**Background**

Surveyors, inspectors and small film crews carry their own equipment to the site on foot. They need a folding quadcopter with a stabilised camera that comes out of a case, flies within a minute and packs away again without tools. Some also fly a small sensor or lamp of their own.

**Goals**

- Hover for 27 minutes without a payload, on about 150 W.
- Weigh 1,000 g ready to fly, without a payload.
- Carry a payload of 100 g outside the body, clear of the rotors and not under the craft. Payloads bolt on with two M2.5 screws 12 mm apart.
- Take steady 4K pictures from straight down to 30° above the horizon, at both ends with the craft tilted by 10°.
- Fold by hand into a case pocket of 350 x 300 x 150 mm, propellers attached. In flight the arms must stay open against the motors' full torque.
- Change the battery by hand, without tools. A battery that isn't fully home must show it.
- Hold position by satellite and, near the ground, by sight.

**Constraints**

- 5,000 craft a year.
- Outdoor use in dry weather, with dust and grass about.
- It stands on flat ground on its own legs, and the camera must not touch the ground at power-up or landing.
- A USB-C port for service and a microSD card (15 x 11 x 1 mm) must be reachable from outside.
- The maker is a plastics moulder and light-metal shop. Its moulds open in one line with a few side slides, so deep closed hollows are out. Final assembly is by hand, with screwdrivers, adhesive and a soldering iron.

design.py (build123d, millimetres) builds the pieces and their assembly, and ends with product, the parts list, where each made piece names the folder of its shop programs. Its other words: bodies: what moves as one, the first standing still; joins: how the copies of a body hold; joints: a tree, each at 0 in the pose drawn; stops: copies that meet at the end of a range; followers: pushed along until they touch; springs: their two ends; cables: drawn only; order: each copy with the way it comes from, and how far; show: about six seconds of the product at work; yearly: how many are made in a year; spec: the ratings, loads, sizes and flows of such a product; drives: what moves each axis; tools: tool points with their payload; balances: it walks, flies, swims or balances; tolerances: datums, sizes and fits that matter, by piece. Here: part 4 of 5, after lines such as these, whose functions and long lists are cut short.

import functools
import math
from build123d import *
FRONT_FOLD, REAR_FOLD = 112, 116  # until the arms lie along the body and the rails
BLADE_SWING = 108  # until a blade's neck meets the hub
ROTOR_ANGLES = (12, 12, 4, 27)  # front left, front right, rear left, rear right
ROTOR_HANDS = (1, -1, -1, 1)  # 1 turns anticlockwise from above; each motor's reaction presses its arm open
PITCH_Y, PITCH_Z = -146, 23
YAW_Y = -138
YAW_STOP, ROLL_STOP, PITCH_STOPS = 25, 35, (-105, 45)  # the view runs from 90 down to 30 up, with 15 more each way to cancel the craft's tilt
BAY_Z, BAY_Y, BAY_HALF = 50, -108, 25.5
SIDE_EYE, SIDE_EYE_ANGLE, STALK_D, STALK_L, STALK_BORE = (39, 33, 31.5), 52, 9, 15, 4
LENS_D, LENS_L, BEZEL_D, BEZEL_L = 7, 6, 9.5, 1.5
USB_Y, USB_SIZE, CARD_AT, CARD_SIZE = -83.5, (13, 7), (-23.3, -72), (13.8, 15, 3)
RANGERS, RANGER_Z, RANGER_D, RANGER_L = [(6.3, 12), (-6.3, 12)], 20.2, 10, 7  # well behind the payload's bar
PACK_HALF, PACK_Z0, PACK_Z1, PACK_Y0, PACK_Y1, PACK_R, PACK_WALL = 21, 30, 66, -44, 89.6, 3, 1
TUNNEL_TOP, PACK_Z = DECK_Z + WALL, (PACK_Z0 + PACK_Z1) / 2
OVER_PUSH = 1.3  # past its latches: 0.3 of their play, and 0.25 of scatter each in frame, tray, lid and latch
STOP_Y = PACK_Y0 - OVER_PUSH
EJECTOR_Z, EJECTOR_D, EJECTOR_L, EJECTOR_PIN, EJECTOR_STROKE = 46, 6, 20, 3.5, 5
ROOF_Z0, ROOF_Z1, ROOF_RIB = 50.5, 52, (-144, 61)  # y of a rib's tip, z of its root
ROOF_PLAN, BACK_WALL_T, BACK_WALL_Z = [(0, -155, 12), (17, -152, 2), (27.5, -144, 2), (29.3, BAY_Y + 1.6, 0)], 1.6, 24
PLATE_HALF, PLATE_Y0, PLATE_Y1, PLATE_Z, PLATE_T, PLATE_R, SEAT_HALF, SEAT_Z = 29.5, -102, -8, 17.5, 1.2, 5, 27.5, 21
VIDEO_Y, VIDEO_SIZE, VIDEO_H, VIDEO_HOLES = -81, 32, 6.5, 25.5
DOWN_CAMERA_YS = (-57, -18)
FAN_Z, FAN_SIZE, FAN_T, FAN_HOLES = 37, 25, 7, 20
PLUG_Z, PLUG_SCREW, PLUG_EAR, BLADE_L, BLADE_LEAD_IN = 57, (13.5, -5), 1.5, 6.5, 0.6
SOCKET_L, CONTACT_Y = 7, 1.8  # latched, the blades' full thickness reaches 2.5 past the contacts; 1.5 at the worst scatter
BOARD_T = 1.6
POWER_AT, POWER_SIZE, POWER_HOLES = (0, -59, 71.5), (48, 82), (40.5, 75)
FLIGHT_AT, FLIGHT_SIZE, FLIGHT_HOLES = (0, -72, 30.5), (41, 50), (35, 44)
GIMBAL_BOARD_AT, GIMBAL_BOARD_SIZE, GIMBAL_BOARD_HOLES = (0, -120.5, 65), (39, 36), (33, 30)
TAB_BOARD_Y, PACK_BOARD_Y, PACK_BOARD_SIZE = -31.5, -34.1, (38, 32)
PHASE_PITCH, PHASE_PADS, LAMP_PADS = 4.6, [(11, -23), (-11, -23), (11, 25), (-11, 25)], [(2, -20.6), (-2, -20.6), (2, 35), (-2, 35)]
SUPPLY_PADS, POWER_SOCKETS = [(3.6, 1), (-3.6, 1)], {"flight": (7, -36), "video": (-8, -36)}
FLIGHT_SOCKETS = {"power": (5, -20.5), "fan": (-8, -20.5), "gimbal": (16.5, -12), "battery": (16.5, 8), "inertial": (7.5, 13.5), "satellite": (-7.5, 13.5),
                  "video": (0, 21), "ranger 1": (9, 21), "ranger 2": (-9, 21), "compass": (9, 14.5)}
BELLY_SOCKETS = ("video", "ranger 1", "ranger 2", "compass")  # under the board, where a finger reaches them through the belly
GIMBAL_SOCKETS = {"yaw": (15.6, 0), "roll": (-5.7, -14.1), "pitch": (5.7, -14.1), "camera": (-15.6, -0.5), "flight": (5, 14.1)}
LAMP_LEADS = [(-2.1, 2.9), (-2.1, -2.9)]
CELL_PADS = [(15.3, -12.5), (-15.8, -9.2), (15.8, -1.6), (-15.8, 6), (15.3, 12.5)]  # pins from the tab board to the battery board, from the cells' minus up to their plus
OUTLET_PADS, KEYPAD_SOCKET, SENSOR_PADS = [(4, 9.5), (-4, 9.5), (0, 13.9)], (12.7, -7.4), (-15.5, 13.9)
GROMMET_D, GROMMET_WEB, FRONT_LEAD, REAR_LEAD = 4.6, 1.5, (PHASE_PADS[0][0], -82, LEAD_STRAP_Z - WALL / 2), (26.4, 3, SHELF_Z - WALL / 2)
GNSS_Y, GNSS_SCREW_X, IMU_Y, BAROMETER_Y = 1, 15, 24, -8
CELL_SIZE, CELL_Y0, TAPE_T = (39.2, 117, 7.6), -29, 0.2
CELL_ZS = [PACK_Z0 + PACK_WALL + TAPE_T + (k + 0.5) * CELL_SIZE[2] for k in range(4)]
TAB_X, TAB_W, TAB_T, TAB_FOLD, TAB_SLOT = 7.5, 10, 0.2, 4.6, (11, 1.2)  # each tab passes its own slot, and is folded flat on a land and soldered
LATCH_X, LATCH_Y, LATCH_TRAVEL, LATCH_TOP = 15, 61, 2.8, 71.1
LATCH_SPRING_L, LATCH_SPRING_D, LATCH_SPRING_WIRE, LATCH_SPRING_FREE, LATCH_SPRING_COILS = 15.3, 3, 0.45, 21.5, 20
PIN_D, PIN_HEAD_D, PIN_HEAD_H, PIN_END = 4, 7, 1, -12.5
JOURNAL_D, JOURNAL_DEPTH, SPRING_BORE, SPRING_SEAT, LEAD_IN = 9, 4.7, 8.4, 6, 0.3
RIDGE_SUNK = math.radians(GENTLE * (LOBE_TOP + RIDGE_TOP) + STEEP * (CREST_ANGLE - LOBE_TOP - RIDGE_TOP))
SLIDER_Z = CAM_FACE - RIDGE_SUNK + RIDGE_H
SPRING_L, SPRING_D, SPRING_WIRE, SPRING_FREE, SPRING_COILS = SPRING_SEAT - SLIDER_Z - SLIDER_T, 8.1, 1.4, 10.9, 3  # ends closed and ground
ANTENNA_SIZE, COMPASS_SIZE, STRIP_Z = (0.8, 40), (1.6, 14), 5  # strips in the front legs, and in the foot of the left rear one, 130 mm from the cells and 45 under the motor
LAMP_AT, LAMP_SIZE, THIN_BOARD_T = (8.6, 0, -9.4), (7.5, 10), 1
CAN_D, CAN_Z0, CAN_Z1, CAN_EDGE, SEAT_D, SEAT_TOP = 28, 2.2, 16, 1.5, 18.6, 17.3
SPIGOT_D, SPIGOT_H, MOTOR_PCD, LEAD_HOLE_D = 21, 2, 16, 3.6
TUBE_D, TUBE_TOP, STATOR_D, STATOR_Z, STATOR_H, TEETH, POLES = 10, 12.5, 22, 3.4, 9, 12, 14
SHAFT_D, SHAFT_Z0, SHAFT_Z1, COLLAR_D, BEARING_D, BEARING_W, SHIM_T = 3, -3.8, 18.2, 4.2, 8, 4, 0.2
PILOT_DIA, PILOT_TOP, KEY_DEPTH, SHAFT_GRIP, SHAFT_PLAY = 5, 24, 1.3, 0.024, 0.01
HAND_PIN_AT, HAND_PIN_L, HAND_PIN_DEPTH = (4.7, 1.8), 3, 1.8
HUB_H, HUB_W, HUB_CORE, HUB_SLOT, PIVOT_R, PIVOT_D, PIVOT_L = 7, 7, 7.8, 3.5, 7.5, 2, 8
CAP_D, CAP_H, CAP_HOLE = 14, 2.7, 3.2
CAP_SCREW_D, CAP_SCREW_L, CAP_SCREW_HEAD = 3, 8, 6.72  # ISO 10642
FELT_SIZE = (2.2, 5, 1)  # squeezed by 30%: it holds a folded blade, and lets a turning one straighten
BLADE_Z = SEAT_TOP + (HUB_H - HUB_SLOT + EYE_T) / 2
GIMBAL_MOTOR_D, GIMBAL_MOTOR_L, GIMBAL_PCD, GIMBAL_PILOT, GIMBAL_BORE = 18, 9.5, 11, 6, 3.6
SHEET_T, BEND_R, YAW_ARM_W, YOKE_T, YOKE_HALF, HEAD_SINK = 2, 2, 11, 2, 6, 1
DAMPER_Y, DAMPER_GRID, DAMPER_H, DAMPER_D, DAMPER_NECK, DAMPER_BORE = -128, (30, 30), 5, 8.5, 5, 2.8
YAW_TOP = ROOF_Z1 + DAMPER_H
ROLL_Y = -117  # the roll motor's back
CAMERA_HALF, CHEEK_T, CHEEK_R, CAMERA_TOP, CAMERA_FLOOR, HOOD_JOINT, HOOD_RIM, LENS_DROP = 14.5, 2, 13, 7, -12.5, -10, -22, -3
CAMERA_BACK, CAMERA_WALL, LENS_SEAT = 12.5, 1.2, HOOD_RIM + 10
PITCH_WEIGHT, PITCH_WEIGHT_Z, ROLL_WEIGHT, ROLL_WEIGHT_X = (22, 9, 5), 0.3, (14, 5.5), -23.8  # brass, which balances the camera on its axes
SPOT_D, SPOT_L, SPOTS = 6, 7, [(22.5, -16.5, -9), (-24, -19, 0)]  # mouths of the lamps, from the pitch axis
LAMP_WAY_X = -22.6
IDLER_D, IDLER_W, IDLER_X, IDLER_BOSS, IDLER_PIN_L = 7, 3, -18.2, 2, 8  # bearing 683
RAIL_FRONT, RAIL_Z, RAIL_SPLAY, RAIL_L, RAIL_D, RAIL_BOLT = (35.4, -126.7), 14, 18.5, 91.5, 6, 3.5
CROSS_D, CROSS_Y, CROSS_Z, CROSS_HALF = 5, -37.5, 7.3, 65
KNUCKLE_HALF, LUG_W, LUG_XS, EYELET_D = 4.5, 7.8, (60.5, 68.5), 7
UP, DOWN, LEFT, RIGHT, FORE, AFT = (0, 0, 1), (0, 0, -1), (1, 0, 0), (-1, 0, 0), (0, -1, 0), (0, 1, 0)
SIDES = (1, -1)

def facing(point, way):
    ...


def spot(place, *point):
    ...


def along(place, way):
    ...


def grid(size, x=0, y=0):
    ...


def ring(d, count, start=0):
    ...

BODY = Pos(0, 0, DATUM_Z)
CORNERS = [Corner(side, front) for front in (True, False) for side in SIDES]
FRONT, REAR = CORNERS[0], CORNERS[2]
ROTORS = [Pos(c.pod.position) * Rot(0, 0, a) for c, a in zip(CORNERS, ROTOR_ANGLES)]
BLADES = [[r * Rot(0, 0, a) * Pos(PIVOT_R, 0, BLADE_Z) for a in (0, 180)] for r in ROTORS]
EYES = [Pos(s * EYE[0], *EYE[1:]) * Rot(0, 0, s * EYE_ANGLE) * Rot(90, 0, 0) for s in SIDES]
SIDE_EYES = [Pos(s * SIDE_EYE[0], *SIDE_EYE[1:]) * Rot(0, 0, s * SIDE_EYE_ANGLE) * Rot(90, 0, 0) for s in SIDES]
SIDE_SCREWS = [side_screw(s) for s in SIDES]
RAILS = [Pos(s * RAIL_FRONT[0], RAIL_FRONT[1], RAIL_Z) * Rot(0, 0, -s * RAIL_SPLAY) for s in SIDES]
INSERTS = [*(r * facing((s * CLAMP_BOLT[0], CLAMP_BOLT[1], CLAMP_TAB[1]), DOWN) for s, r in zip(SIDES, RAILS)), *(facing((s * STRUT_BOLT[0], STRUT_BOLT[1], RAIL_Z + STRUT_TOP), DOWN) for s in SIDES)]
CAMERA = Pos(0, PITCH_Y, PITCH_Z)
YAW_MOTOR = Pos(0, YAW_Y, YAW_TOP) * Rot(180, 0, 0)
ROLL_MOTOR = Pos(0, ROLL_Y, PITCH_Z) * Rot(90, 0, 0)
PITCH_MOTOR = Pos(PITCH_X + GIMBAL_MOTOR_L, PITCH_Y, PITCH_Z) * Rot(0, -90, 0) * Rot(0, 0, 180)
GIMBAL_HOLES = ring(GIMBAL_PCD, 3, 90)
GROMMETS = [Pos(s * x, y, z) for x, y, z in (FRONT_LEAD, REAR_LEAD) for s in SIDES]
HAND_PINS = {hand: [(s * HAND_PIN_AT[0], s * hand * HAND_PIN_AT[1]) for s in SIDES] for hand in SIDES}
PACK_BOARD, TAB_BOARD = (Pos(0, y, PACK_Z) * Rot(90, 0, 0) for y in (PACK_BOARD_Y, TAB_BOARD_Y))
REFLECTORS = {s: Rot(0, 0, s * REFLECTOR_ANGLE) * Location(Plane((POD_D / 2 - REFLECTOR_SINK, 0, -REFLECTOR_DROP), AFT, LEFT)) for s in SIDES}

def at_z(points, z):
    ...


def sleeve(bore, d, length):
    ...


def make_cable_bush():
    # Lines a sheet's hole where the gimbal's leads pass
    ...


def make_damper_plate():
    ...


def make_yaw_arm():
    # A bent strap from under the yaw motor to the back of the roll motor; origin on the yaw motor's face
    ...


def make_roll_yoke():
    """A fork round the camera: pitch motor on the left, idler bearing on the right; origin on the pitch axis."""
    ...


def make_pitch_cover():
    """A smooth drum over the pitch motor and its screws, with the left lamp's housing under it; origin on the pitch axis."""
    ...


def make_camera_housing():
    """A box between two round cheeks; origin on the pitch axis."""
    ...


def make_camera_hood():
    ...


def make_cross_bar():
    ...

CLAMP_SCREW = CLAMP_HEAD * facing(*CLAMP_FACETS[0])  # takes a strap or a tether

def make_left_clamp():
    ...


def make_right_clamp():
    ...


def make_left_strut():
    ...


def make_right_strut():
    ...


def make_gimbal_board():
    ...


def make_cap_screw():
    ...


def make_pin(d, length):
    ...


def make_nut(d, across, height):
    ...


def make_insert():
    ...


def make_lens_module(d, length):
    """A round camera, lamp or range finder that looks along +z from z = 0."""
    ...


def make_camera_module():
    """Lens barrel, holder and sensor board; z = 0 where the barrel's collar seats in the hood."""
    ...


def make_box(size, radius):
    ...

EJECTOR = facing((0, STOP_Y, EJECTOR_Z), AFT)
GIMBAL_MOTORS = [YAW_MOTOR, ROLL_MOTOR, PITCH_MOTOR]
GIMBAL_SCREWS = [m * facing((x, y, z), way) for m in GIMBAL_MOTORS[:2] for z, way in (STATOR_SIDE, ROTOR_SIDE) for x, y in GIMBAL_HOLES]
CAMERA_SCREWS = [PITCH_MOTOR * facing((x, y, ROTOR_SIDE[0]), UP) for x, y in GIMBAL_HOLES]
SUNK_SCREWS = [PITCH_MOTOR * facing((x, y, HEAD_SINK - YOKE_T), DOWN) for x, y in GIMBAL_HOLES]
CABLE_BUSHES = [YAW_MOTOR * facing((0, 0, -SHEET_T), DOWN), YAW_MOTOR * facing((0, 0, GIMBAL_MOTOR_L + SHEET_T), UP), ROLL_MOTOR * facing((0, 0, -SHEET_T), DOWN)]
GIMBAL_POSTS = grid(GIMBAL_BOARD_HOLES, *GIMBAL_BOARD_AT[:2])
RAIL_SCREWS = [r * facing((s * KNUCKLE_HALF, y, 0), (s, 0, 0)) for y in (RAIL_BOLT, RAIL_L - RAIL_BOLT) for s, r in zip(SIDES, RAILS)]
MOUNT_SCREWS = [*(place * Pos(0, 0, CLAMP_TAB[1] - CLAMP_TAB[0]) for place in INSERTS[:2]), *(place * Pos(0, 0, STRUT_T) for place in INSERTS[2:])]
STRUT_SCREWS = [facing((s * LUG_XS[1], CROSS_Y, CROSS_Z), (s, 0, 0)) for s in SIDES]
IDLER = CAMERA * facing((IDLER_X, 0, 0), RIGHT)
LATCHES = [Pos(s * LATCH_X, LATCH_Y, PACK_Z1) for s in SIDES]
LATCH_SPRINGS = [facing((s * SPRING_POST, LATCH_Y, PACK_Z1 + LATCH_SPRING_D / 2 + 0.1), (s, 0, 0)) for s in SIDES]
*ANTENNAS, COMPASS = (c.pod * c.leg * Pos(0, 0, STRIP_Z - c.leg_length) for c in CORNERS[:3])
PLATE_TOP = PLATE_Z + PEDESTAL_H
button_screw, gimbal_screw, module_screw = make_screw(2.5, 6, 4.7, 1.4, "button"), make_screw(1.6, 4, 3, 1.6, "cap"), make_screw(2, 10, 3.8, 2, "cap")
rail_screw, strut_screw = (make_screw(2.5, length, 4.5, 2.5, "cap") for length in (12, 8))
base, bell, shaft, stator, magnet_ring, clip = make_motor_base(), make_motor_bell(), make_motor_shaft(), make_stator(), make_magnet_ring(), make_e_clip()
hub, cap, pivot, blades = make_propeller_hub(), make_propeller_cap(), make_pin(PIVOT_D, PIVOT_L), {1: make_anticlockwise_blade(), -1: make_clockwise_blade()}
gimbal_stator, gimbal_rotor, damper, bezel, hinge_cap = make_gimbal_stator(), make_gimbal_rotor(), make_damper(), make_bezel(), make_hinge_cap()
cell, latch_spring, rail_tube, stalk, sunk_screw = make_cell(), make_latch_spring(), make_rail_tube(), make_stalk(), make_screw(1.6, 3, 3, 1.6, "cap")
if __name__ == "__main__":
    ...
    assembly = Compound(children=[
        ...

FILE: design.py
        *[BODY * r * Pos(*p, SEAT_TOP - HAND_PIN_DEPTH) * make_pin(PIVOT_D, HAND_PIN_L) for r, hand in zip(ROTORS, ROTOR_HANDS) for p in HAND_PINS[hand]],  # Hand pin
        *[BODY * c.pod * Pos(0, 0, -SPIGOT_H - SHIM_T - 0.6) * clip for c in CORNERS],  # Circlip
        *[BODY * r * Pos(0, 0, SEAT_TOP + HUB_H * (hand < 0)) * Rot(180 * (hand < 0), 0, 0) * hub for r, hand in zip(ROTORS, ROTOR_HANDS)],  # Propeller hub
        *[BODY * r * Pos(0, 0, SEAT_TOP + HUB_H) * cap for r in ROTORS],  # Propeller cap
        *[BODY * r * Pos(0, 0, SEAT_TOP + HUB_H + CAP_H) * make_cap_screw() for r in ROTORS],  # Propeller screw, thread lock
        *[BODY * place * Pos(0, 0, SEAT_TOP + HUB_H - BLADE_Z - PIVOT_L) * pivot for pair in BLADES for place in pair],  # Blade pin
        *[BODY * place * Pos(0, 0, (HUB_SLOT - FELT_SIZE[2]) / 2) * sleeve(*FELT_SIZE) for pair in BLADES for place in pair],  # Blade washer
        *[BODY * place * blades[1] for pair, hand in zip(BLADES, ROTOR_HANDS) for place in pair if hand > 0],  # Anticlockwise blade
        *[BODY * place * blades[-1] for pair, hand in zip(BLADES, ROTOR_HANDS) for place in pair if hand < 0],  # Clockwise blade
        *[BODY * Pos(x, y, ROOF_Z1) * damper for x, y in grid(DAMPER_GRID, 0, DAMPER_Y)],  # Damper
        BODY * Pos(0, 0, YAW_TOP) * make_damper_plate(),  # Damper plate-1
        *[BODY * Pos(x, y, YAW_TOP + SHEET_T) * sleeve(2.2, 4, GIMBAL_BOARD_AT[2] - YAW_TOP - SHEET_T) for x, y in GIMBAL_POSTS],  # Spacer
        BODY * Pos(GIMBAL_BOARD_AT) * make_gimbal_board(),  # Gimbal board-1
        *[BODY * m * gimbal_stator for m in GIMBAL_MOTORS],  # Gimbal motor stator
        *[BODY * m * gimbal_rotor for m in GIMBAL_MOTORS],  # Gimbal motor rotor
        *[BODY * place * gimbal_screw for place in GIMBAL_SCREWS],  # Gimbal screw, thread lock
        *[BODY * place * gimbal_screw for place in CAMERA_SCREWS],  # Camera screw, nylon patch
        *[BODY * place * sunk_screw for place in SUNK_SCREWS],  # Stator screw, thread lock
        BODY * Pos(0, YAW_Y, YAW_TOP - GIMBAL_MOTOR_L) * make_yaw_arm(),  # Yaw arm-1
        *[BODY * place * make_cable_bush() for place in CABLE_BUSHES],  # Cable bush
        BODY * CAMERA * make_roll_yoke(),  # Roll yoke-1
        BODY * CAMERA * make_pitch_cover(),  # Pitch cover-1
        *[BODY * CAMERA * facing(p, FORE) * make_lens_module(SPOT_D, SPOT_L) for p in SPOTS],  # Spot lamp
        BODY * IDLER * sleeve(4.4, IDLER_D, IDLER_W),  # Idler outer ring-1
        BODY * IDLER * sleeve(SHAFT_D, 4.3, IDLER_W),  # Idler inner ring-1
        BODY * IDLER * Pos(0, 0, IDLER_W - IDLER_PIN_L) * make_pin(SHAFT_D, IDLER_PIN_L),  # Idler pin-1
        BODY * CAMERA * make_camera_housing(),  # Camera housing-1
        BODY * CAMERA * make_camera_hood(),  # Camera hood-1
        BODY * CAMERA * Pos(0, LENS_SEAT, LENS_DROP) * Rot(90, 0, 0) * make_camera_module(),  # Camera module-1
        BODY * CAMERA * Pos(0, CAMERA_BACK - CAMERA_WALL, PITCH_WEIGHT_Z) * Rot(90, 0, 0) * make_box(PITCH_WEIGHT, 1),  # Pitch weight-1
        BODY * CAMERA * facing((ROLL_WEIGHT_X, 0, 0), RIGHT) * make_pin(*ROLL_WEIGHT),  # Roll weight-1
        *[BODY * r * Rot(-90, 0, 0) * rail_tube for r in RAILS],  # Rail tube
        BODY * Pos(0, CROSS_Y, CROSS_Z) * Rot(0, 90, 0) * make_cross_bar(),  # Cross bar-1
        BODY * RAILS[0] * make_left_clamp(),  # Left rail clamp-1
        BODY * RAILS[1] * make_right_clamp(),  # Right rail clamp-1
        BODY * Pos(0, 0, RAIL_Z) * make_left_strut(),  # Left strut-1
        BODY * Pos(0, 0, RAIL_Z) * make_right_strut(),  # Right strut-1
        *[BODY * place * make_insert() for place in INSERTS],  # Insert
        *[BODY * place * rail_screw for place in RAIL_SCREWS],  # Rail screw, thread lock
        *[BODY * place * Pos(0, 0, -2 * KNUCKLE_HALF) * Rot(180, 0, 0) * make_nut(2.5, 5, 2) for place in RAIL_SCREWS[2:]],  # Rail nut
        *[BODY * place * strut_screw for place in STRUT_SCREWS],  # Strut screw, thread lock
        *[BODY * place * strut_screw for place in MOUNT_SCREWS],  # Mount screw, nylon patch
        BODY * RAILS[0] * CLAMP_SCREW * button_screw,  # Clamp screw, thread lock-1
    ])


# ---- Product
def copies(name, *numbers):
    return [f"{name}-{n}" for n in numbers]


def run(name, first, count):
    return copies(name, *range(first, first + count))


def put(names, way=None, travel=30):
    names = [names] if isinstance(names, str) else names
    return {"put": names, "from": way, "travel": travel} if way else {"put": names}


def group(name, *steps):
    return {"group": name, "steps": list(steps)}


def made(name, material, finish, **more):
    return {name: {"folder": name.lower().replace(" ", "_"), "material": material, "finish": finish, **more}}


def bought(name, what, finish=None, grams=None, **more):
    return {name: {"bought": what, **({"finish": finish} if finish else {}), **({"grams": grams} if grams else {}), **more}}


def thread(male, d, pitch, start, end):
    return {"male": male, "d": d, "pitch": pitch, "from": start, "to": end}


CARBON, BLACK, ANODISED, BLACK_ZINC, RUBBER = "#35373b plastic", "#1f2022 plastic", "#202124 anodised", "#232427 plated", "black rubber"
PAINTED, CARBON_PAINT = "#202124 paint", "#2b2d30 paint"
ALUMINIUM, STRONG_ALUMINIUM, SHEET_ALUMINIUM, CAST_ALUMINIUM = "aluminium 6061-T6", "aluminium 7075-T6", "aluminium 5052-H32", "aluminium A380"
SHELL_PLASTIC, PACK_PLASTIC, NYLON, ACETAL = "PC-ABS", "PC-ABS V0", "PA6-GF30", "acetal (POM)"
ROTOR_MOTOR = "frameless outrunner motor 2209, 12 slots, 14 magnets, 850 rpm/V, 15.4 V 120 W"
GIMBAL_MOTOR = "direct-drive gimbal motor 18 x 9.5, 5 V, hollow shaft, two preloaded bearings and Hall encoder"
PLUNGER = "spring plunger 6 x 20 with collar, stroke 5, 8 to 14 N"
PIECES = [
    *(made(n, SHELL_PLASTIC, CARBON) for n in ("Upper shell", "Lower shell", "Tail cap")),
    *(made(n, SHELL_PLASTIC, BLACK) for n in ("Left hinge cover", "Right hinge cover", "Pitch cover", "Camera housing", "Camera hood")),
    made("Top panel", SHELL_PLASTIC, "#44474c plastic"),
    *(made(n, PACK_PLASTIC, BLACK) for n in ("Battery case", "Battery lid")),
    *(made(n, NYLON, CARBON) for n in ("Left front arm", "Right front arm", "Left rear arm", "Right rear arm")),
    *(made(n, NYLON, BLACK) for n in ("Frame", "Front leg", "Rear leg", "Roll yoke")),
    *(made(n, ACETAL, BLACK) for n in ("Left latch", "Right latch")),
    made("Cable bush", "PA6", BLACK),
    *(made(n, CAST_ALUMINIUM, PAINTED) for n in ("Heat plate", "Left strut", "Right strut", "Left rail clamp", "Right rail clamp")),
    made("Root fitting", CAST_ALUMINIUM, CARBON_PAINT),
    *(made(n, ALUMINIUM, ANODISED) for n in ("Motor base", "Cross bar", "Stalk")),
    made("Propeller hub", STRONG_ALUMINIUM, ANODISED),
    *(made(n, SHEET_ALUMINIUM, ANODISED) for n in ("Damper plate", "Yaw arm")),
    made("Rail tube", "aluminium 6063-T6", ANODISED),
    made("Motor bell", STRONG_ALUMINIUM, ANODISED, threads=[thread(False, CAP_SCREW_D, 0.5, (0, 0, PILOT_TOP), (0, 0, SHAFT_Z1 + 0.7))]),
    made("Propeller cap", ALUMINIUM, ANODISED),
    made("Bezel", ALUMINIUM, "aluminium"),
    made("Motor shaft", "stainless steel 420", "stainless steel"),
    made("Hinge pin", "stainless steel 420", "stainless steel", threads=[thread(False, 2.5, 0.45, (0, 0, PIN_END), (0, 0, PIN_END + 5.5))]),
    # The caps are set with thread lock, like the screws.
    made("Hinge cap", "stainless steel 303", "stainless steel", threads=[thread(True, 2.5, 0.45, (0, 0, -6), (0, 0, -1.2))]),
    *(made(n, "stainless steel 420", "stainless steel") for n in ("Fixed cam", "Sliding cam")),
    made("Hinge bush", "phosphor bronze", "bronze"),
    made("Hinge spring", "spring steel", "steel"),
    made("Latch spring", "stainless steel 304", "stainless steel"),
    *(made(n, NYLON, "#55585c plastic") for n in ("Anticlockwise blade", "Clockwise blade")),
    made("Light cover", "PC", "#fff3d6 clear plastic"),
    *(made(n, "rubber EPDM", RUBBER) for n in ("Foot", "Arm plug")),
    *(made(n, "FR4", "green") for n in ("Power board", "Flight board", "Gimbal board", "Battery board", "Tab board", "Lamp board")),
    *(bought(n, "TAPPING 2.2x6") for n in ("Board screw", "Cover screw", "Side screw", "Tail screw")),
    bought("Leg screw", "TAPPING 2.2x6", BLACK_ZINC),
    bought("Belly screw", "TAPPING 2.2x9.5"),
    *(bought(n, "ISO7380 M2.5x6", "zinc steel") for n in ("Motor screw, thread lock", "Root screw, thread lock", "Hinge screw, thread lock", "Clamp screw, thread lock")),
    bought("Propeller screw, thread lock", "ISO10642 M3x8", BLACK_ZINC),
    bought("Module screw, thread lock", "ISO4762 M2x10", BLACK_ZINC),
    bought("Gimbal screw, thread lock", "ISO4762 M1.6x4", "zinc steel"),
    bought("Stator screw, thread lock", "ISO4762 M1.6x3", "zinc steel"),
    bought("Rail screw, thread lock", "ISO4762 M2.5x12", "zinc steel"),
    bought("Strut screw, thread lock", "ISO4762 M2.5x8", BLACK_ZINC),
    # Screws that touch PC-ABS come with a locking patch, since liquid thread lock cracks it.
    bought("Camera screw, nylon patch", "ISO4762 M1.6x4", "zinc steel"),
    bought("Mount screw, nylon patch", "ISO4762 M2.5x8", BLACK_ZINC),
    bought("Rail nut", "ISO4032 M2.5", BLACK_ZINC),
    bought("Root washer", "large washer DIN 9021, 2.7 x 8 x 0.8", "stainless steel", material="stainless steel 304"),
    bought("Insert", "INSERT M2.5x4"),
    bought("Circlip", "DIN6799 2.3"),
    bought("Blade pin", "ISO2338 2x8"),
    bought("Hand pin", "dowel pin 2 x 3", "stainless steel", material="stainless steel 304"),
    bought("Wave washer", "wave spring washer 3.1 x 4.5, 0.7 high when free, 3 N at 0.4", "steel", 0.02, material="spring steel"),
    bought("Limiter", "headed compression limiter 2.7 x 4 x 2.6", "aluminium", material=ALUMINIUM),
    *(bought(n, "balance weight " + " x ".join(map(str, size)), "brass", material="brass C360") for n, size in (("Pitch weight", PITCH_WEIGHT), ("Roll weight", ROLL_WEIGHT))),
    bought("Ejector body", PLUNGER, "stainless steel", 2),
    bought("Ejector pin", PLUNGER, "stainless steel", 0.6),
    bought("Card holder", "microSD card socket on a flat lead", "steel", 0.8),
    bought("Barometer foam", "water-repellent open-cell foam block 19 x 3.6 x 9", BLACK, material="foam"),
    bought("Blade washer", "felt washer 2.2 x 5 x 1", BLACK, material="felt"),
    bought("Idler pin", f"ISO2338 3x{IDLER_PIN_L}"),
    bought("Shim", "shim washer 3 x 4.5 x 0.2", "steel", material="stainless steel 304"),
    bought("Spacer", "round spacer 2.2 x 4 x 6", "aluminium", material=ALUMINIUM),
    *(bought(n, "BEARING 683") for n in ("Idler outer ring", "Idler inner ring")),
    bought("Bearing outer ring", "ball bearing 693ZZ 3 x 8 x 4", "steel", 0.6, material="bearing steel 100Cr6"),
    bought("Bearing inner ring", "ball bearing 693ZZ 3 x 8 x 4", "steel", 0.25, material="bearing steel 100Cr6"),
    bought("Motor stator", ROTOR_MOTOR, "copper", 21),
    bought("Magnet ring", ROTOR_MOTOR, "steel", 10.5),
    bought("Gimbal motor stator", GIMBAL_MOTOR, ANODISED, 5, threads=[thread(False, 1.6, 0.35, (x, y, 0), (x, y, 2.8)) for x, y in GIMBAL_HOLES]),
    bought("Gimbal motor rotor", GIMBAL_MOTOR, ANODISED, 4, threads=[thread(False, 1.6, 0.35, (x, y, GIMBAL_MOTOR_L), (x, y, GIMBAL_MOTOR_L - 2.8)) for x, y in GIMBAL_HOLES]),
    bought("Cell", f"lithium-polymer pouch cell 3.85 V 4.8 Ah, tabs {TAB_W} x {TAB_T}", "aluminium", 73.5),
    bought("Cell thermistor", "thin-film NTC thermistor 10k on insulated leads", "#8a4a1c plastic", 0.1),
    bought("Tab insulator", "self-adhesive insulating foam pad 26 x 30 x 1", BLACK, material="foam"),
    bought("Battery plug", "seven-blade battery connector 40 A, plug", BLACK, 3),
    bought("Battery socket", "seven-way battery receptacle 40 A, whose funnels gather 0.6", BLACK, 2.5),
    bought("Keypad", "membrane power button with charge lamps, on a flat tail of 220", "#151617 plastic", 0.5),
    bought("Video module", "video processor and radio module 12 V 6 W", "aluminium", 14),
    bought("Fan", "fan 25 x 25 x 7, 5 V 0.5 W", BLACK, 4, material="PBT-GF30"),
    bought("Satellite receiver", "GNSS receiver with patch antenna and barometer 5 V", "#c9a77c plastic", 11),
    bought("Compass", "three-axis magnetometer module 5 V 2 mA, on a screened lead", "green", 0.4),
    bought("Reflector", "self-adhesive white reflector strip 3.2 x 10 x 0.8", "#e9eaec plastic", material="acrylic"),
    bought("Inertial module", "inertial measurement unit 3.3 V", "aluminium", 5),
    bought("Cable sleeve", "PVC heat-shrink sleeve 6 x 4.5", BLACK, material="PVC"),
    bought("Cell tape", "double-sided foam tape 30 x 100 x 0.2", "#e8e6df plastic", material="foam"),
    bought("Cell pad", "self-adhesive soft foam pad 18 x 10 x 5", BLACK, material="foam"),
    bought("Damper", "gimbal damper ball 8.5 x 5 for holes of 5, 0.5 N/mm", RUBBER, material="silicone"),
    bought("Grommet", "grommet 2.8 x 4.6 x 1.5", RUBBER, material="rubber EPDM"),
    bought("Gel pad", "self-adhesive silicone gel pad 16 x 13 x 1.5", "#5b8fc7 plastic", material="silicone"),
    bought("Vision camera", "wide-angle camera module 7 x 6", "#0c0d10 plastic", 0.8),
    bought("Range finder", "ultrasonic range sensor 10 x 7, 5 V", BLACK, 1.2),
    bought("Camera module", "4K camera module with lens and inertial sensor", "#0c0d10 plastic", 7),
    bought("Spot lamp", "LED spot lamp 6 x 7 without ballast, 3 V 60 mA", "#0c0d10 plastic", 0.6),
    bought("Antenna", "printed dipole antenna 2.4 and 5.8 GHz", "green", 0.6),
]
NAMES = ["left front", "right front", "left rear", "right rear"]
BLADE_COPIES = [run("Anticlockwise blade" if hand > 0 else "Clockwise blade", 2 * ROTOR_HANDS[:k].count(hand) + 1, 2) for k, hand in enumerate(ROTOR_HANDS)]
LATCH_NAMES, LATCH_COPIES = ["left latch", "right latch"], ["Left latch-1", "Right latch-1"]
CELLS = run("Cell", 1, 4)

def hinge(name, on, moves, place, way=UP, **more):
    return {"name": name, "type": "hinge", "on": on, "moves": moves, "at": spot(BODY * place, 0, 0, 0), "axis": along(place, way), **more}


def blades_folded(k, heading):
    """Joint values that lay both blades of a rotor side by side toward this heading, taken with the arm open."""
    return {f"{NAMES[k]} rotor": ROTOR_HANDS[k] * (heading - 90 - ROTOR_ANGLES[k]), f"{NAMES[k]} blade 1": 85, f"{NAMES[k]} blade 2": -85}


bodies, joints, joins, stops, followers, springs, drives, arm_steps, hinge_steps, propeller_steps = {"frame": ["Frame-1"]}, [], [], [], [], [], [], [], [], []
for k, (c, name) in enumerate(zip(CORNERS, NAMES)):
    one = lambda piece: f"{piece}-{k + 1}"
    pair = lambda piece: run(piece, 2 * k + 1, 2)
    beam, strut_leg = f"{name.capitalize()} arm-1", f"{'Front' if c.front else 'Rear'} leg-{k % 2 + 1}"
    retainer = f"{'Hinge screw, thread lock' if c.front else 'Hinge cap'}-{k % 2 + 1}"
    in_leg, reflector = [one("Antenna")] if c.front else ["Compass-1"] * (c is REAR), [one("Reflector")] * c.front
    limiters, hand_pins = run("Limiter", 3 * k + 1, 3), pair("Hand pin")
    outer, inner, pins, washers, motor_screws = pair("Bearing outer ring"), pair("Bearing inner ring"), pair("Blade pin"), pair("Blade washer"), run("Motor screw, thread lock", 3 * k + 1, 3)
    bodies[f"{name} arm"] = [beam, strut_leg, *in_leg, *reflector, *limiters, *outer, *motor_screws, *pair("Leg screw"),
                             *map(one, ("Root fitting", "Root washer", "Root screw, thread lock", "Cable sleeve", "Hinge bush", "Hinge spring", "Arm plug", "Foot", "Light cover", "Lamp board", "Motor base", "Motor stator"))]
    bodies[f"{name} cam"] = [one("Sliding cam")]
    bodies[f"{name} rotor"] = [*map(one, ("Motor bell", "Magnet ring", "Motor shaft", "Wave washer", "Shim", "Circlip", "Propeller hub", "Propeller cap", "Propeller screw, thread lock")),
                               *inner, *hand_pins, *pins, *washers]
    rear = k % 2 + 2
    first = blades_folded(k, c.heading + 180) if not c.front else {**blades_folded(k, c.heading + 180), **blades_folded(rear, CORNERS[rear].heading), f"{NAMES[rear]} fold": REAR_FOLD}
    if not c.front:
        first = blades_folded(k, c.heading + c.side * 90)
    joints += [hinge(f"{name} fold", "frame", f"{name} arm", c.hinge, (0, 0, c.side), range=[0, c.fold], holds_by=[one("Sliding cam"), one("Fixed cam")], lifted=True, after=first),
               {"name": f"{name} cam", "type": "slide", "on": f"{name} arm", "moves": f"{name} cam", "at": spot(BODY * c.hinge, 0, 0, SLIDER_Z), "axis": along(c.hinge, UP), "range": [-0.2, RIDGE_SUNK + 0.1]},
               hinge(f"{name} rotor", f"{name} arm", f"{name} rotor", c.pod, (0, 0, ROTOR_HANDS[k]))]
    for n, (copy, place) in enumerate(zip(BLADE_COPIES[k], BLADES[k]), 1):
        bodies[f"{name} blade {n}"] = [copy]
        joints.append(hinge(f"{name} blade {n}", f"{name} rotor", f"{name} blade {n}", place, range=[-BLADE_SWING, BLADE_SWING], holds_by=[washers[n - 1], copy]))
        stops += [{"joint": f"{name} blade {n}", "at": s * BLADE_SWING, "between": [copy, one("Propeller hub")]} for s in SIDES]
    stops += [{"joint": f"{name} fold", "at": end, "between": [one("Root fitting"), "Frame-1"]} for end in (0, c.fold)]
    followers.append({"joint": f"{name} cam", "between": [one("Sliding cam"), one("Fixed cam")], "toward": -1})
    springs.append({"copy": one("Hinge spring"), "from": [f"{name} cam", spot(BODY * c.hinge, 0, 0, SPRING_SEAT - SPRING_L)], "to": [f"{name} arm", spot(BODY * c.hinge, 0, 0, SPRING_SEAT)]})
    # At 0.0112 N m/A and 0.22 ohm: hover asks 0.044 N m (3.9 A, 5.5 W lost), and 0.052 of a front motor with the payload. The rated 0.06 (5.4 A) loses 9 W, about 45 K in the
    #   propeller's wash; top speed asks 0.089, and the controller allows the peak (9 A) for 10 s. Each bell is balanced with putty, and blades are paired to 5 mg
    drives.append({"joint": f"{name} rotor", "by": [one("Motor stator"), one("Magnet ring")], "rated": 0.06, "peak": 0.1, "speed": 9000 * 6, "brake": False})
    joins += [*([piece, beam, "glue"] for piece in (one("Root fitting"), *limiters, *reflector)), *([p, one("Motor bell"), "glue"] for p in hand_pins),
              [one("Hinge bush"), one("Root fitting"), "press"], [one("Cable sleeve"), one("Root fitting"), "glue"], [one("Foot"), strut_leg, "glue"], [one("Arm plug"), beam, "press"],
              [one("Light cover"), strut_leg, "glue"], [one("Lamp board"), strut_leg, "glue"], *([a, strut_leg, "glue"] for a in in_leg),
              [one("Motor stator"), one("Motor base"), "glue"], [one("Magnet ring"), one("Motor bell"), "glue"], [one("Motor shaft"), one("Motor bell"), "press"],
              *([r, one("Motor base"), "glue"] for r in outer), [one("Circlip"), one("Motor shaft"), "snap"],
              *([p, one("Propeller hub"), "press"] for p in pins)]  # m6 in H7, and shut in between cap and bell
    pin_way, cam_way = along(c.hinge, UP), along(c.hinge, DOWN)
    # Both bearings are bonded in the base, in line on a mandrel; the bell's shaft then slides through the wave washer and through them.
    arm_steps += [
        group(f"{name} bell", put(one("Motor bell")), put(one("Motor shaft"), DOWN), put(one("Magnet ring"), DOWN, 20), put(hand_pins, UP, 5)),
        group(f"{name} motor", put(one("Motor base")), put(one("Motor stator"), UP, 20), put([outer[0], inner[0]], DOWN, 10), put([outer[1], inner[1]], UP, 10),
              put(one("Wave washer"), UP, 10), put(f"@{name} bell", UP), put(one("Shim"), DOWN, 10), put(one("Circlip"), along(c.arm, RIGHT), 20)),
        group(f"{name} leg", put(strut_leg), put(one("Foot"), along(c.pod * c.leg, DOWN), 10), *(put(a, along(c.pod * c.leg, UP), 55) for a in in_leg),
              put(one("Light cover"), DOWN, 15), put(one("Lamp board"), UP, 10)),
        group(f"{name} fitting", put(one("Root fitting")), put(one("Hinge bush"), pin_way, 10), put(one("Hinge spring"), cam_way, 20), put(one("Sliding cam"), cam_way, 12),
              put(one("Cable sleeve"), along(c.tongue, LEFT), 10)),
        group(f"{name} arm", put(beam), put(limiters, DOWN, 15), put(f"@{name} motor", UP, 15), put(motor_screws, DOWN, 20), put(f"@{name} leg", DOWN, 15), put(pair("Leg screw"), DOWN, 10),
              put(one("Arm plug"), UP, 10), *(put(r, along(c.pod * REFLECTORS[c.side], UP), 5) for r in reflector))]
    cover = [] if c.front else [put(f"{name.split()[0].capitalize()} hinge cover-1", cam_way, 15)]
    hinge_steps += [put(f"@{name} fitting", along(c.hinge, (math.cos(math.radians(30)), c.side * math.sin(math.radians(30)), 0)), 30),
                    put(one("Hinge pin"), pin_way, 28), put(one("Fixed cam"), cam_way, 22), *cover, put(retainer, cam_way, 15),
                    put(f"@{name} arm", along(c.tongue, LEFT), 35), put(one("Root washer"), along(c.tongue, DOWN), 10), put(one("Root screw, thread lock"), along(c.tongue, DOWN), 15)]
    propeller_steps += [group(f"{name} propeller", put(one("Propeller hub")), *(put(b, along(p, LEFT), 15) for b, p in zip(BLADE_COPIES[k], BLADES[k])),
                              put(washers, along(ROTORS[k], AFT), 10), put(pins, UP, 15)),
                        put(f"@{name} propeller", UP, 15), put(one("Propeller cap"), UP, 10), put(one("Propeller screw, thread lock"), UP, 12)]

bodies |= {
    "gimbal yaw": ["Yaw arm-1", "Gimbal motor rotor-1", "Gimbal motor stator-2", *run("Gimbal screw, thread lock", 4, 6), *run("Cable bush", 2, 2)],
    "gimbal roll": ["Roll yoke-1", "Pitch cover-1", "Gimbal motor rotor-2", "Gimbal motor stator-3", *run("Gimbal screw, thread lock", 10, 3), *run("Stator screw, thread lock", 1, 3),
                    *run("Spot lamp", 1, 2), "Idler outer ring-1", "Roll weight-1"],
    "camera": ["Camera housing-1", "Camera hood-1", "Camera module-1", "Gimbal motor rotor-3", *run("Camera screw, nylon patch", 1, 3), "Idler inner ring-1", "Idler pin-1", "Pitch weight-1"],
    "battery": ["Battery case-1", "Battery lid-1", "Tail cap-1", *CELLS, "Cell tape-1", *run("Cell pad", 1, 3), "Cell thermistor-1", "Tab board-1", "Tab insulator-1", "Battery board-1",
                "Battery socket-1", "Keypad-1", *run("Latch spring", 1, 2)],
    "ejector": ["Ejector pin-1"],
    **{name: [copy] for name, copy in zip(LATCH_NAMES, LATCH_COPIES)}}
# The gimbal's ranges end at lugs, which its controller keeps 2 degrees away from. It levels the camera within 0.5 m of the ground, which leaves 15 mm under it;
#   at its worst pitch the hood clears a flat floor by 5 mm, and by 3 with the damper plate on its bump stops.
joints += [hinge("gimbal yaw", "frame", "gimbal yaw", YAW_MOTOR, DOWN, range=[-YAW_STOP, YAW_STOP]), hinge("gimbal roll", "gimbal yaw", "gimbal roll", ROLL_MOTOR, range=[-ROLL_STOP, ROLL_STOP]),
           hinge("gimbal pitch", "gimbal roll", "camera", PITCH_MOTOR, range=list(PITCH_STOPS)),
           {"name": "battery", "type": "slide", "on": "frame", "moves": "battery", "at": spot(BODY, 0, 0, PACK_Z), "axis": AFT, "range": [-OVER_PUSH, 100], "comes_out": True,
            "after": dict.fromkeys(LATCH_NAMES, LATCH_TRAVEL), "holds_by": [LATCH_COPIES[0], "Frame-1"]},
           {"name": "ejector", "type": "slide", "on": "frame", "moves": "ejector", "at": spot(BODY * EJECTOR, 0, 0, 0), "axis": AFT, "range": [-OVER_PUSH, EJECTOR_STROKE - OVER_PUSH]},
           *({"name": name, "type": "slide", "on": "battery", "moves": name, "at": spot(BODY * p, 0, 0, 3), "axis": (-s, 0, 0), "range": [0, LATCH_TRAVEL]} for name, s, p in zip(LATCH_NAMES, SIDES, LATCHES))]
stops.append({"joint": "battery", "at": -OVER_PUSH, "between": ["Battery case-1", "Frame-1"]})
stops += [{"joint": f"gimbal {axis}", "at": end, "between": between} for axis, ends, between in (
    ("yaw", (-YAW_STOP, YAW_STOP), ["Yaw arm-1", "Frame-1"]), ("roll", (-ROLL_STOP, ROLL_STOP), ["Roll yoke-1", "Yaw arm-1"]), ("pitch", PITCH_STOPS, ["Camera housing-1", "Roll yoke-1"])) for end in ends]
followers.append({"joint": "ejector", "between": ["Ejector pin-1", "Battery case-1"], "toward": 1})
# A gimbal motor gives 0.017 N m/A: 0.3 A at the peak. The camera is balanced, so that the motors turn only its inertia and its leads.
drives += [{"joint": f"gimbal {axis}", "by": [f"Gimbal motor stator-{n}", f"Gimbal motor rotor-{n}"], "rated": 0.003, "peak": 0.005, "speed": 100, "brake": False} for n, axis in enumerate(("yaw", "roll", "pitch"), 1)]
for n, (name, copy, place) in enumerate(zip(LATCH_NAMES, LATCH_COPIES, LATCH_SPRINGS), 1):
    stops += [{"joint": name, "at": end, "between": [copy, "Battery lid-1"]} for end in (0, LATCH_TRAVEL)]
    springs.append({"copy": f"Latch spring-{n}", "from": ["battery", spot(BODY * place, 0, 0, 0)], "to": [name, spot(BODY * place, 0, 0, LATCH_SPRING_L)]})
joins += [[a, b, "glue"] for b, some in {
    "Upper shell-1": ["Top panel-1"], "Lower shell-1": [*run("Bezel", 1, 2), *run("Vision camera", 1, 2), *run("Stalk", 1, 2), *run("Range finder", 1, 2), "Card holder-1"],
    "Stalk-1": ["Vision camera-3"], "Stalk-2": ["Vision camera-4"],
    "Heat plate-1": run("Vision camera", 5, 2), "Gel pad-1": ["Frame-1", "Inertial module-1"], "Frame-1": ["Ejector body-1", "Fan-1"], "Satellite receiver-1": ["Barometer foam-1"],
    "Battery case-1": ["Battery lid-1", "Tail cap-1", "Tab board-1", "Battery board-1", "Battery socket-1", "Cell tape-1"], "Battery board-1": ["Tab insulator-1"],
    "Cell-1": ["Cell tape-1"], "Cell-4": [*run("Cell pad", 1, 3), "Cell thermistor-1"], "Tail cap-1": ["Keypad-1"],
    "Roll yoke-1": ["Pitch cover-1", "Spot lamp-2", "Roll weight-1"], "Pitch cover-1": ["Spot lamp-1"], "Damper plate-1": ["Cable bush-1"], "Yaw arm-1": run("Cable bush", 2, 2),
    "Camera hood-1": ["Camera housing-1", "Camera module-1"], "Camera housing-1": ["Pitch weight-1"]}.items() for a in some]
joins += [*([a, b, "glue"] for a, b in zip(CELLS, CELLS[1:])),  # thin double-sided tape
          *([i, "Lower shell-1", "press"] for i in run("Insert", 1, 4)),  # knurled and melted in
          *([d, holder, "snap"] for d in run("Damper", 1, 4) for holder in ("Frame-1", "Damper plate-1")),
          *([g, "Frame-1", "snap"] for g in run("Grommet", 1, 4)),
          ["Idler outer ring-1", "Roll yoke-1", "glue"], ["Idler pin-1", "Camera housing-1", "glue"],  # bonded last, while the pitch motor holds them in line
          ["Idler inner ring-1", "Idler pin-1", "press"]]

gimbal_motor = lambda n: [f"Gimbal motor stator-{n}", f"Gimbal motor rotor-{n}"]
order = [
    *arm_steps,
    group("lens", put("Camera hood-1"), put("Camera module-1", AFT, 20)),
    group("camera", put("Camera housing-1"), put(gimbal_motor(3), LEFT, 10), put(run("Camera screw, nylon patch", 1, 3), RIGHT, 40), put("Pitch weight-1", FORE, 25), put("@lens", FORE, 20)),
    group("yaw arm", put("Yaw arm-1"), put(gimbal_motor(1), UP, 10), put(run("Gimbal screw, thread lock", 4, 3), DOWN, 10), put("Cable bush-2", DOWN, 5), put("Cable bush-3", AFT, 5)),
    group("idler", put(["Idler outer ring-1", "Idler inner ring-1"]), put("Idler pin-1", LEFT, 10)),
    group("pitch cover", put("Pitch cover-1"), put("Spot lamp-1", FORE, 10)),
    group("gimbal", put("Roll yoke-1"), put("Spot lamp-2", FORE, 10), put(gimbal_motor(2), AFT, 10), put(run("Gimbal screw, thread lock", 10, 3), FORE, 10), put("@camera", UP, 35),
          put(run("Stator screw, thread lock", 1, 3), LEFT, 10), put("@idler", RIGHT, 22), put("Roll weight-1", RIGHT, 8), put("@pitch cover", LEFT, 15),
          put("@yaw arm", AFT, 45), put(run("Gimbal screw, thread lock", 7, 3), AFT, 10)),
    group("upper shell", put("Upper shell-1"), put("Top panel-1", UP, 10)),
    group("lower shell", put("Lower shell-1"), *(put(f"Insert-{n}", along(p, UP), 10) for n, p in enumerate(INSERTS, 1)),
          *(step for n, e in enumerate(SIDE_EYES, 1) for step in (put(f"Stalk-{n}", along(e, UP), 20), put(f"Vision camera-{n + 2}", along(e, UP), 10))),
          put(run("Range finder", 1, 2), UP, 15), put("Card holder-1", LEFT, 15)),
    group("belly", put("Heat plate-1"), put([*run("Vision camera", 5, 2), "Video module-1"], UP, 15), put(run("Module screw, thread lock", 1, 4), UP, 15)),
    group("rail", put("Cross bar-1"), *(step for n, (s, side, r) in enumerate(zip(SIDES, ("Left", "Right"), RAILS), 1) for step in (
        put(f"{side} strut-1", (s, 0, 0), 15), put(f"Strut screw, thread lock-{n}", (s, 0, 0), 12), put(f"Rail tube-{n}", along(r, FORE), 15), put(f"Rail screw, thread lock-{n + 2}", along(r, (s, 0, 0)), 15),
        put(f"Rail nut-{n}", along(r, (-s, 0, 0)), 4), put(f"{side} rail clamp-1", along(r, FORE), 15), put(f"Rail screw, thread lock-{n}", along(r, (s, 0, 0)), 15))),
          put("Clamp screw, thread lock-1", along(RAILS[0] * CLAMP_SCREW, UP), 8)),
    group("cells", put(CELLS[0]), *(put(cell_copy, UP, 10) for cell_copy in CELLS[1:]), put("Cell tape-1", DOWN, 10), put("Cell thermistor-1", UP, 10), put(run("Cell pad", 1, 3), UP, 10)),
    group("battery board", put("Battery board-1"), put("Tab insulator-1", AFT, 5), put("Battery socket-1", FORE, 10)),
    # The tabs are soldered on the tab board in the open, and then the battery board on its five pins. The keypad is plugged in while the tray is open, with its ribbon laid out
    #   through the rear notch; it is posted through the cap's slot before the cap slides on, and stuck down last.
    group("battery", put("Battery case-1"), put(["@cells", "Tab board-1", "@battery board"], UP, 40), put("Battery lid-1", UP, 10),
          put(run("Latch spring", 1, 2), UP, 10), put(LATCH_COPIES, UP, 10), put("Tail cap-1", AFT, 45), put("Keypad-1", UP, 10))]
craft_steps = [
    put("Frame-1"), *(put(f"Grommet-{n}", along(p, UP), 6) for n, p in enumerate(GROMMETS, 1)),
    put(["Ejector body-1", "Ejector pin-1"], UP), put("Battery plug-1", UP), put(run("Board screw", 11, 2), UP, 20),
    put("Fan-1", DOWN), put("Flight board-1", DOWN, 15), put(run("Board screw", 7, 4), DOWN, 15),
    *hinge_steps,
    # The front arms' wires are drawn up through the power board before it is lowered; the rear arms' come over its edge. All are soldered from above.
    put(["Power board-1", "Satellite receiver-1", "Gel pad-1"], UP, 15), put(["Inertial module-1", "Barometer foam-1"], UP, 15), put(run("Board screw", 1, 6), UP, 15),
    put(run("Damper", 1, 4), UP, 15), put("Damper plate-1", UP, 15), put("@lower shell", DOWN, 55),
    put("@gimbal", DOWN, 45), put(run("Gimbal screw, thread lock", 1, 3), UP, 10), put("Cable bush-1", UP, 5),
    put(run("Spacer", 1, 4), UP, 15), put("Gimbal board-1", UP, 15), put(run("Module screw, thread lock", 5, 4), UP, 15),
    *(put(f"{piece}-{n}", along(e, UP), 15) for n, e in enumerate(EYES, 1) for piece in ("Vision camera", "Bezel")),
    put("@upper shell", UP, 40), put(run("Cover screw", 1, 2), DOWN, 10), *(put(f"Side screw-{n}", along(p, UP), 15) for n, p in enumerate(SIDE_SCREWS, 1)),
    put("@belly", DOWN, 20), put([*run("Belly screw", 1, 6), "Tail screw-1"], DOWN, 15), put("@rail", DOWN, 20), put(run("Mount screw, nylon patch", 1, 4), DOWN, 15),
    *(step for step in propeller_steps if "put" in step)]
# The craft and its battery are slid together last; the latches are pinched, or ride over their keepers.
order += [*(step for step in propeller_steps if "group" in step), group("craft", *craft_steps),
          put("@battery"), {**put("@craft", FORE, 110), "aside": {copy: (-s * LATCH_TRAVEL, 0, 0) for s, copy in zip(SIDES, LATCH_COPIES)}}]


def cable(d, finish, *runs):
    """Runs are (body, points); each corner is rounded to a bend of 3.1 diameters, and from one run to the next the cable hangs free."""
    through = []
    for body, points in runs:
        corners = [Vector(p) + BODY.position for p in points]
        ways = [(b - a).normalized() for a, b in zip(corners, corners[1:])]
        through.append((body, corners[0], ways[0]))
        for corner, before, after in zip(corners[1:], ways, ways[1:]):
            reach = 3.1 * d * math.tan(math.radians(before.get_angle(after)) / 2)
            through += [(body, corner - before * reach, before), (body, corner + after * reach, after)] if reach > 0.2 else [(body, corner, (before + after).normalized())]
        through.append((body, corners[-1], ways[-1]))
    return {"d": d, "finish": finish, "through": [[body, *([round(v, 3) for v in vector] for vector in vectors)] for body, *vectors in through]}


def on_board(at, point, rise=0):
    return at[0] + point[0], at[1] + point[1], at[2] + rise


def flight_socket(name, *rises):
    below = name in BELLY_SOCKETS
    return [on_board(FLIGHT_AT, FLIGHT_SOCKETS[name], -rise if below else BOARD_T + rise) for rise in (*rises, 0)]


def gimbal_socket(name, reach, shift=0):
    """From a side-entry socket out over the board's edge."""
    x, y, z = on_board(GIMBAL_BOARD_AT, GIMBAL_SOCKETS[name], BOARD_T + 1.5)
    way = Vector(math.copysign(1, x), 0) if name in ("yaw", "camera") else Vector(0, math.copysign(1, GIMBAL_SOCKETS[name][1]))
    return [tuple(Vector(x, y + shift, z) + way * out) for out in (0, reach)]


# Rails: 15.4 V 28 A from the battery, through its 40 A fuse, its switches and the seven-blade plug, to the power board; from that board's converters 12 V 1 A to the
#   video module, and 5 V 2 A to the flight board and, through a resistor for each arm, to the lamps; 3.3 V 0.3 A from a regulator on each of the flight and gimbal boards.
#   No lead that moves can pull the 5 V down: the spot lamps and the compass have resistors too, the gimbal's bridges and regulator limit their own currents, and the gimbal's
#   feed has a 1.5 A fuse. USB feeds only the flight board's 3.3 V regulator, through a diode, 0.2 A.
# Rotor motors: a sensorless bridge each on the power board, 9 A at peak, three 0.5 mm2 PTFE cores of 1.3 through the arm. Lamps: one switch on the power board, a pair through each arm.
# Gimbal motors and their Hall encoders: a bridge, a socket and a round lead of seven 0.3 cores each, 0.3 A. The camera's inertial sensor and the spot lamps share a fourth socket.
#   These leads are threaded through the hollow shafts before their crimped contacts go into the plugs; they fill a third of the bore, and twist in it.
# Fan, range finders, inertial module, satellite receiver with barometer, compass, the battery's gauge: sockets on the flight board. Cameras, antennas and card: leads to the video module.
# The button on the tail wakes the battery's monitor, and opens and closes its switches
ORANGE, RIBBON, COAX, WIRE = "#d2491b plastic", "#8a4a1c plastic", "#151617 plastic", "black rubber"
VIDEO_BACK, HIGH_RUN, LOW_RUN = VIDEO_Y + VIDEO_SIZE / 2, PLATE_TOP + 5.5, PLATE_TOP + 1.3
CORES = ring(1.5, 3, 90)
# Every lead to the video module makes a loop over the heat plate, so that the plate can lie beside the belly while they are plugged in.
service_loop = lambda x, back, to: [(x, back, HIGH_RUN), (to, back, LOW_RUN), (to, VIDEO_BACK, LOW_RUN)]
cables = []
for k, (c, name) in enumerate(zip(CORNERS, NAMES)):
    sided = lambda place, *points: [spot(place, x, c.side * y, z) for x, y, z in points]
    inside = lambda *points: ("frame", [(c.side * x, y, z) for x, y, z in points])
    # From the arm's mouth to the frame's grommet the leads hang free. Folding pushes 25 mm of each into the well at the front. At the rear it pushes 25 mm into the
    #   channel between the frame and the shell, where their loop drops by 13 mm and has room for 17.
    closing = 1 if c.front else -1
    mouth = [(28, 3.3, 0), (14, 3.3, 0), (11, 3.9, 0), (7.5, 4.1, 0), *([(3, 9.7, 0)] if c.front else [(4, 9.2, 0), (2.5, 10.6, 4)])]
    root = lambda a, b: sided(c.tongue, *((x, y + closing * a, z + closing * b) for x, y, z in mouth))
    lead_way = lambda a, b: sided(c.pod, (-12, a, b - 7.3), (-24, a, b - 7.5))
    (pad_x, pad_y, under), (lamp_x, lamp_y, _) = (on_board(POWER_AT, pads[2 * (k // 2)]) for pads in (PHASE_PADS, LAMP_PADS))
    (x, y, z), over = FRONT_LEAD if c.front else REAR_LEAD, under + BOARD_T
    for n, (a, b) in enumerate(CORES):
        core = pad_x + (n - 1) * PHASE_PITCH
        to_pad = [(27, a - 55.5, 52 + b), (18, a - 57.5, 52 + b), (x - a, -65, 50 + b), (x - a, y + b, 50 + b), (x - a, y + b, z + 4), (core, pad_y, z + 9.5), (core, pad_y, under)] if c.front else [
            (x + a - 0.6, 16, 41 + b), (x + a, y + b, 41 + b), (x + a, y + b, 67), (20 + a, -14 + b, over + 4.5), (core, -24, over + 4.5), (core, pad_y, over + 4.5), (core, pad_y, over)]
        from_stator = sided(c.pod, (b - MOTOR_PCD / 2, a, STATOR_Z - 1.4), (b - MOTOR_PCD / 2, a, b - 7.3))
        cables.append(cable(1.3, ORANGE, (f"{name} arm", [*from_stator, lead_way(a, b)[1], *root(a, b)]), inside(*to_pad)))
    lamp = [(27, -55.5, 54.5), (18, -57.5, 55), (14, -64, 60), (lamp_x, lamp_y, 60), (lamp_x, lamp_y, under)] if c.front else [
        (24.4, 16, 44), (23.8, -9, 44), (23.8, -9, 56), (28.6, -9, 59), (28.6, -9, 64.5), (19, -17, over + 3.5), (lamp_x, lamp_y + 6, over + 3.5), (lamp_x, lamp_y, over + 3.5), (lamp_x, lamp_y, over)]
    from_lamp = [(LAMP_AT[0] + LAMP_LEADS[0][0], 2.9 * closing, z) for z in (LAMP_AT[2], -7.3)]
    cables.append(cable(1, WIRE, (f"{name} arm", [*sided(c.pod, *from_lamp), *lead_way(2.3 * closing, 0), *root(0, 2.1)]), inside(*lamp)))
    if c.front:
        cables.append(cable(0.8, COAX, (f"{name} arm", [spot(ANTENNAS[k], 0, 0, ANTENNA_SIZE[1]), *sided(c.pod, (3.5, -1.5, -9.2)), *lead_way(-2.3, -0.5), *root(0, -2.1)]),
                            inside((28, -53, 50), (25, -50, 48), (25, -46, 42), (25, -46, HIGH_RUN), (14, -42, HIGH_RUN), *service_loop(14, -14, 8))))
    elif c is REAR:
        cables.append(cable(1, COAX, (f"{name} arm", [spot(COMPASS, 0, 0, COMPASS_SIZE[1]), *sided(c.pod, (4, 1, -9.2)), *lead_way(2.3, -0.5), *root(0, -2.1)]),
                            inside((x - 0.6, 16, 38.6), (24.2, 9, 36), (24.2, 7, 26.5), (13, -2, 26.5), (12, -40, HIGH_RUN - 1), *flight_socket("compass", 8))))
for s, eye, side_eye, supply in zip(SIDES, EYES, SIDE_EYES, SUPPLY_PADS):
    x, y, under = on_board(POWER_AT, supply)
    mirrored = lambda *points: [(s * p[0], *p[1:]) for p in points]
    cables += [cable(3, "red rubber" if s > 0 else WIRE, ("frame", [(x, STOP_Y - 8, PLUG_Z + 1), (x, y, PLUG_Z + 6), (x, y, under)])),
               cable(0.5, COAX, ("frame", [spot(eye, 0, 0, -BEZEL_L - LENS_L), spot(eye, 0, 0, -13), *mirrored((20.4, -101, 62.5), (20.4, -101, HIGH_RUN + 1), *service_loop(19.5, -35, 15))])),
               cable(0.5, COAX, ("frame", [spot(side_eye, 0, 0, -LENS_L), spot(side_eye, 0, 0, -STALK_L - 3),
                                           *mirrored((23.4, 43, 27.9), (20.5, 42, 26.6), (16, 40, 26), (14.5, 33, 25.4), (16.5, -58, HIGH_RUN - 1), (20, -58, LOW_RUN + 1), *service_loop(19, -25, 10)[1:])])),
               cable(0.8, WIRE, ("frame", [(s * RANGERS[0][0], RANGERS[0][1] - RANGER_D / 2, RANGER_Z + RANGER_L - 1), (s * 9, -35, HIGH_RUN), *flight_socket(f"ranger {1 + (s < 0)}", 9)]))]
cables += [cable(d, finish, ("frame", points)) for d, finish, points in [
    (0.8, WIRE, [on_board(POWER_AT, POWER_SOCKETS["flight"]), *flight_socket("power")]),
    (1, WIRE, [on_board(POWER_AT, POWER_SOCKETS["video"]), on_board(POWER_AT, POWER_SOCKETS["video"], -10), (-16.5, -101.5, 50), (-16.5, -101.5, HIGH_RUN), (-18, -96, HIGH_RUN), *service_loop(-18, -30, -12.5)]),
    (0.8, WIRE, [(-11.9, BAY_Y + BACK_WALL_T + FAN_T, FAN_Z), *flight_socket("fan", FAN_Z - FLIGHT_AT[2] - BOARD_T)]),
    (1, WIRE, [*gimbal_socket("flight", 7.4), (12, -97, 55), *flight_socket("gimbal", 10)]),
    (0.8, WIRE, [(0, STOP_Y - 8, PLUG_Z - 3), (0, STOP_Y - 11.5, PLUG_Z - 3), (6, -58, 47), *flight_socket("battery", 9)]),
    (0.5, RIBBON, [(6, IMU_Y - 6.5, 70), (10.2, 8, 68.4), (10.2, -10, 68.2), (0.8, -30, 68.2), (0.8, -63, 68.2), (5.5, -63, 52), (5.5, -63, 43), *flight_socket("inertial", 8)]),
    (0.5, RIBBON, [(-0.8, GNSS_Y - 6, 70), (-0.8, -30, 68.2), (-0.8, -63, 68.2), (-5.5, -63, 52), (-5.5, -63, 43), *flight_socket("satellite", 8)]),
    (0.8, WIRE, [(-5.5, VIDEO_BACK, LOW_RUN), (-5.5, -25, LOW_RUN), (0, -25, LOW_RUN), *flight_socket("video", 9)]),
    (0.3, RIBBON, [(CARD_AT[0] + 4, CARD_AT[1] + CARD_SIZE[1] / 2, SEAT_Z + 2), *service_loop(CARD_AT[0] + 4, -40, -14)]),
    (0.5, COAX, [(0, DOWN_CAMERA_YS[0] - LENS_D / 2, LOW_RUN), (0, VIDEO_BACK, LOW_RUN)]),
    (0.5, COAX, [(LENS_D / 2, DOWN_CAMERA_YS[1], LOW_RUN), (5.5, DOWN_CAMERA_YS[1], LOW_RUN), (5.5, VIDEO_BACK, LOW_RUN)])]]
# Gimbal: each lead has its place (x, u) in the hollow shafts
YAW_RUN, ROLL_RUN, YOKE_RUN = 41.3, -111.8, -131
down_yaw = lambda x, u, *start: ("frame", [*start, (x, YAW_Y + u, 63.3), (x, YAW_Y + u, YAW_TOP - 2)])
under_yaw = lambda x, u: [(x, YAW_Y + u, z) for z in (YAW_RUN + 5, YAW_RUN)]
to_roll = lambda x, u, *slack: ("gimbal yaw", [*under_yaw(x, u), *slack, (8 + x, -121, YAW_RUN), (8 + x, ROLL_RUN, 36), (x, ROLL_RUN, PITCH_Z + u), (x, ROLL_Y, PITCH_Z + u)])
in_yoke = lambda x, u, *points: ("gimbal roll", [(x, YOKE_RUN + 4.5, PITCH_Z + u), (x, YOKE_RUN, PITCH_Z + u), *points])
to_pitch = lambda x, u, z: in_yoke(x, u, *at_z([(20, -131.8), (27.6, -133.6), (27.6, PITCH_Y), (25, PITCH_Y)], PITCH_Z + z))
in_camera = lambda z: ("camera", [(x, PITCH_Y + y, PITCH_Z + z) for x, y in ((15, 0), (11, 0), (11, 5.6), (5, 5.6), (5, LENS_SEAT + 15))])
from_front = lambda name, x: [*gimbal_socket(name, 11), (x, YAW_Y - 7.6, 63.3)]
from_side = lambda shift: [*gimbal_socket("camera", 8, shift), (-23.6, GIMBAL_BOARD_AT[1] + shift, 62.5)]
left_lamp, right_lamp = (spot(CAMERA, x, y + SPOT_L, z) for x, y, z in SPOTS)
cables += [
    cable(1.1, WIRE, ("frame", [*gimbal_socket("yaw", 8), (23.6, -122, 60.5), (17, -124, 59.5), (14.5, -125, YAW_TOP - 1.5), (7.8, YAW_Y + 4.5, YAW_TOP - 1.5)])),
    cable(1.1, WIRE, down_yaw(0.6, 0.9, *from_front("roll", 0.6)), ("gimbal yaw", [*under_yaw(0.6, 0.9), (0, ROLL_Y - 1.6, YAW_RUN), (0, ROLL_Y - 1.6, PITCH_Z + GIMBAL_MOTOR_D / 2)])),
    cable(1.1, WIRE, down_yaw(-0.6, 0.9, *from_front("pitch", -0.6)), to_roll(-0.6, 0.9), in_yoke(-0.6, 0.9, (20, YOKE_RUN, PITCH_Z + 3), (25, -137.5, PITCH_Z + 3))),
    cable(0.6, WIRE, down_yaw(-1.3, -0.1, *from_side(2)), to_roll(-1.3, -0.1), in_yoke(-1.3, -0.1, (-20, YOKE_RUN, PITCH_Z), (LAMP_WAY_X, -134.5, PITCH_Z), (LAMP_WAY_X, *right_lamp[1:]))),
    cable(0.6, WIRE, down_yaw(1.3, -0.1, *from_side(1)), to_roll(1.3, -0.1), in_yoke(1.3, -0.1, (20, -131.5, 20), (22.5, -140, 11.6), (22.5, -150, 11.6), (22.5, -154, left_lamp[2]), left_lamp)),
    cable(0.8, WIRE, down_yaw(-0.5, -0.9, *from_side(-1)), to_roll(-0.5, -0.9), to_pitch(-0.5, -0.9, 0.45), in_camera(0.45)),
    cable(0.8, ORANGE, down_yaw(0.5, -0.9, *service_loop(18, -30, 12.5)[::-1], (18, -96, HIGH_RUN), (16.5, -101.5, HIGH_RUN), (16.5, -101.5, 52), (3, -100, 62.5)),
          to_roll(0.5, -0.9, (-11, -144, 43.4), (-7, -153, 43.6), (7, -153, 43.6), (12, -144, 43.6)), to_pitch(0.5, -0.9, -0.45), in_camera(-0.45))]
# Battery: the cells' flat tabs, the copper pins between its boards and the nickel ones to its socket, the thermistor's leads, and the keypad's flat tail with its slack in the tail cap
for k, z in enumerate(CELL_ZS):
    for x, way in (((-1) ** k * TAB_X, -1 if k else 1), (-(-1) ** k * TAB_X, 1)):
        land = TAB_BOARD_Y - THIN_BOARD_T - TAB_T / 2
        cables.append(cable(TAB_T, "nickel", ("battery", [(x, CELL_Y0, z), (x, land, z), (x, land, z + way * TAB_FOLD)])))
cables += [cable(d, "copper", ("battery", [spot(TAB_BOARD, *at, THIN_BOARD_T), spot(PACK_BOARD, *at, 0)])) for d, at in zip((2.5, 0.5, 0.5, 0.5, 2.5), CELL_PADS)]
cables += [cable(d, "nickel", ("battery", [spot(PACK_BOARD, x, y, THIN_BOARD_T), (x, PACK_Y0 + SOCKET_L, min(PACK_Z + y, PLUG_Z + 3.5))])) for d, (x, y) in zip((2, 2, 0.5), OUTLET_PADS)]
UNDER_LID, BOARD_FRONT = PACK_Z1 - PACK_WALL - 0.5, THIN_BOARD_T + 1.1
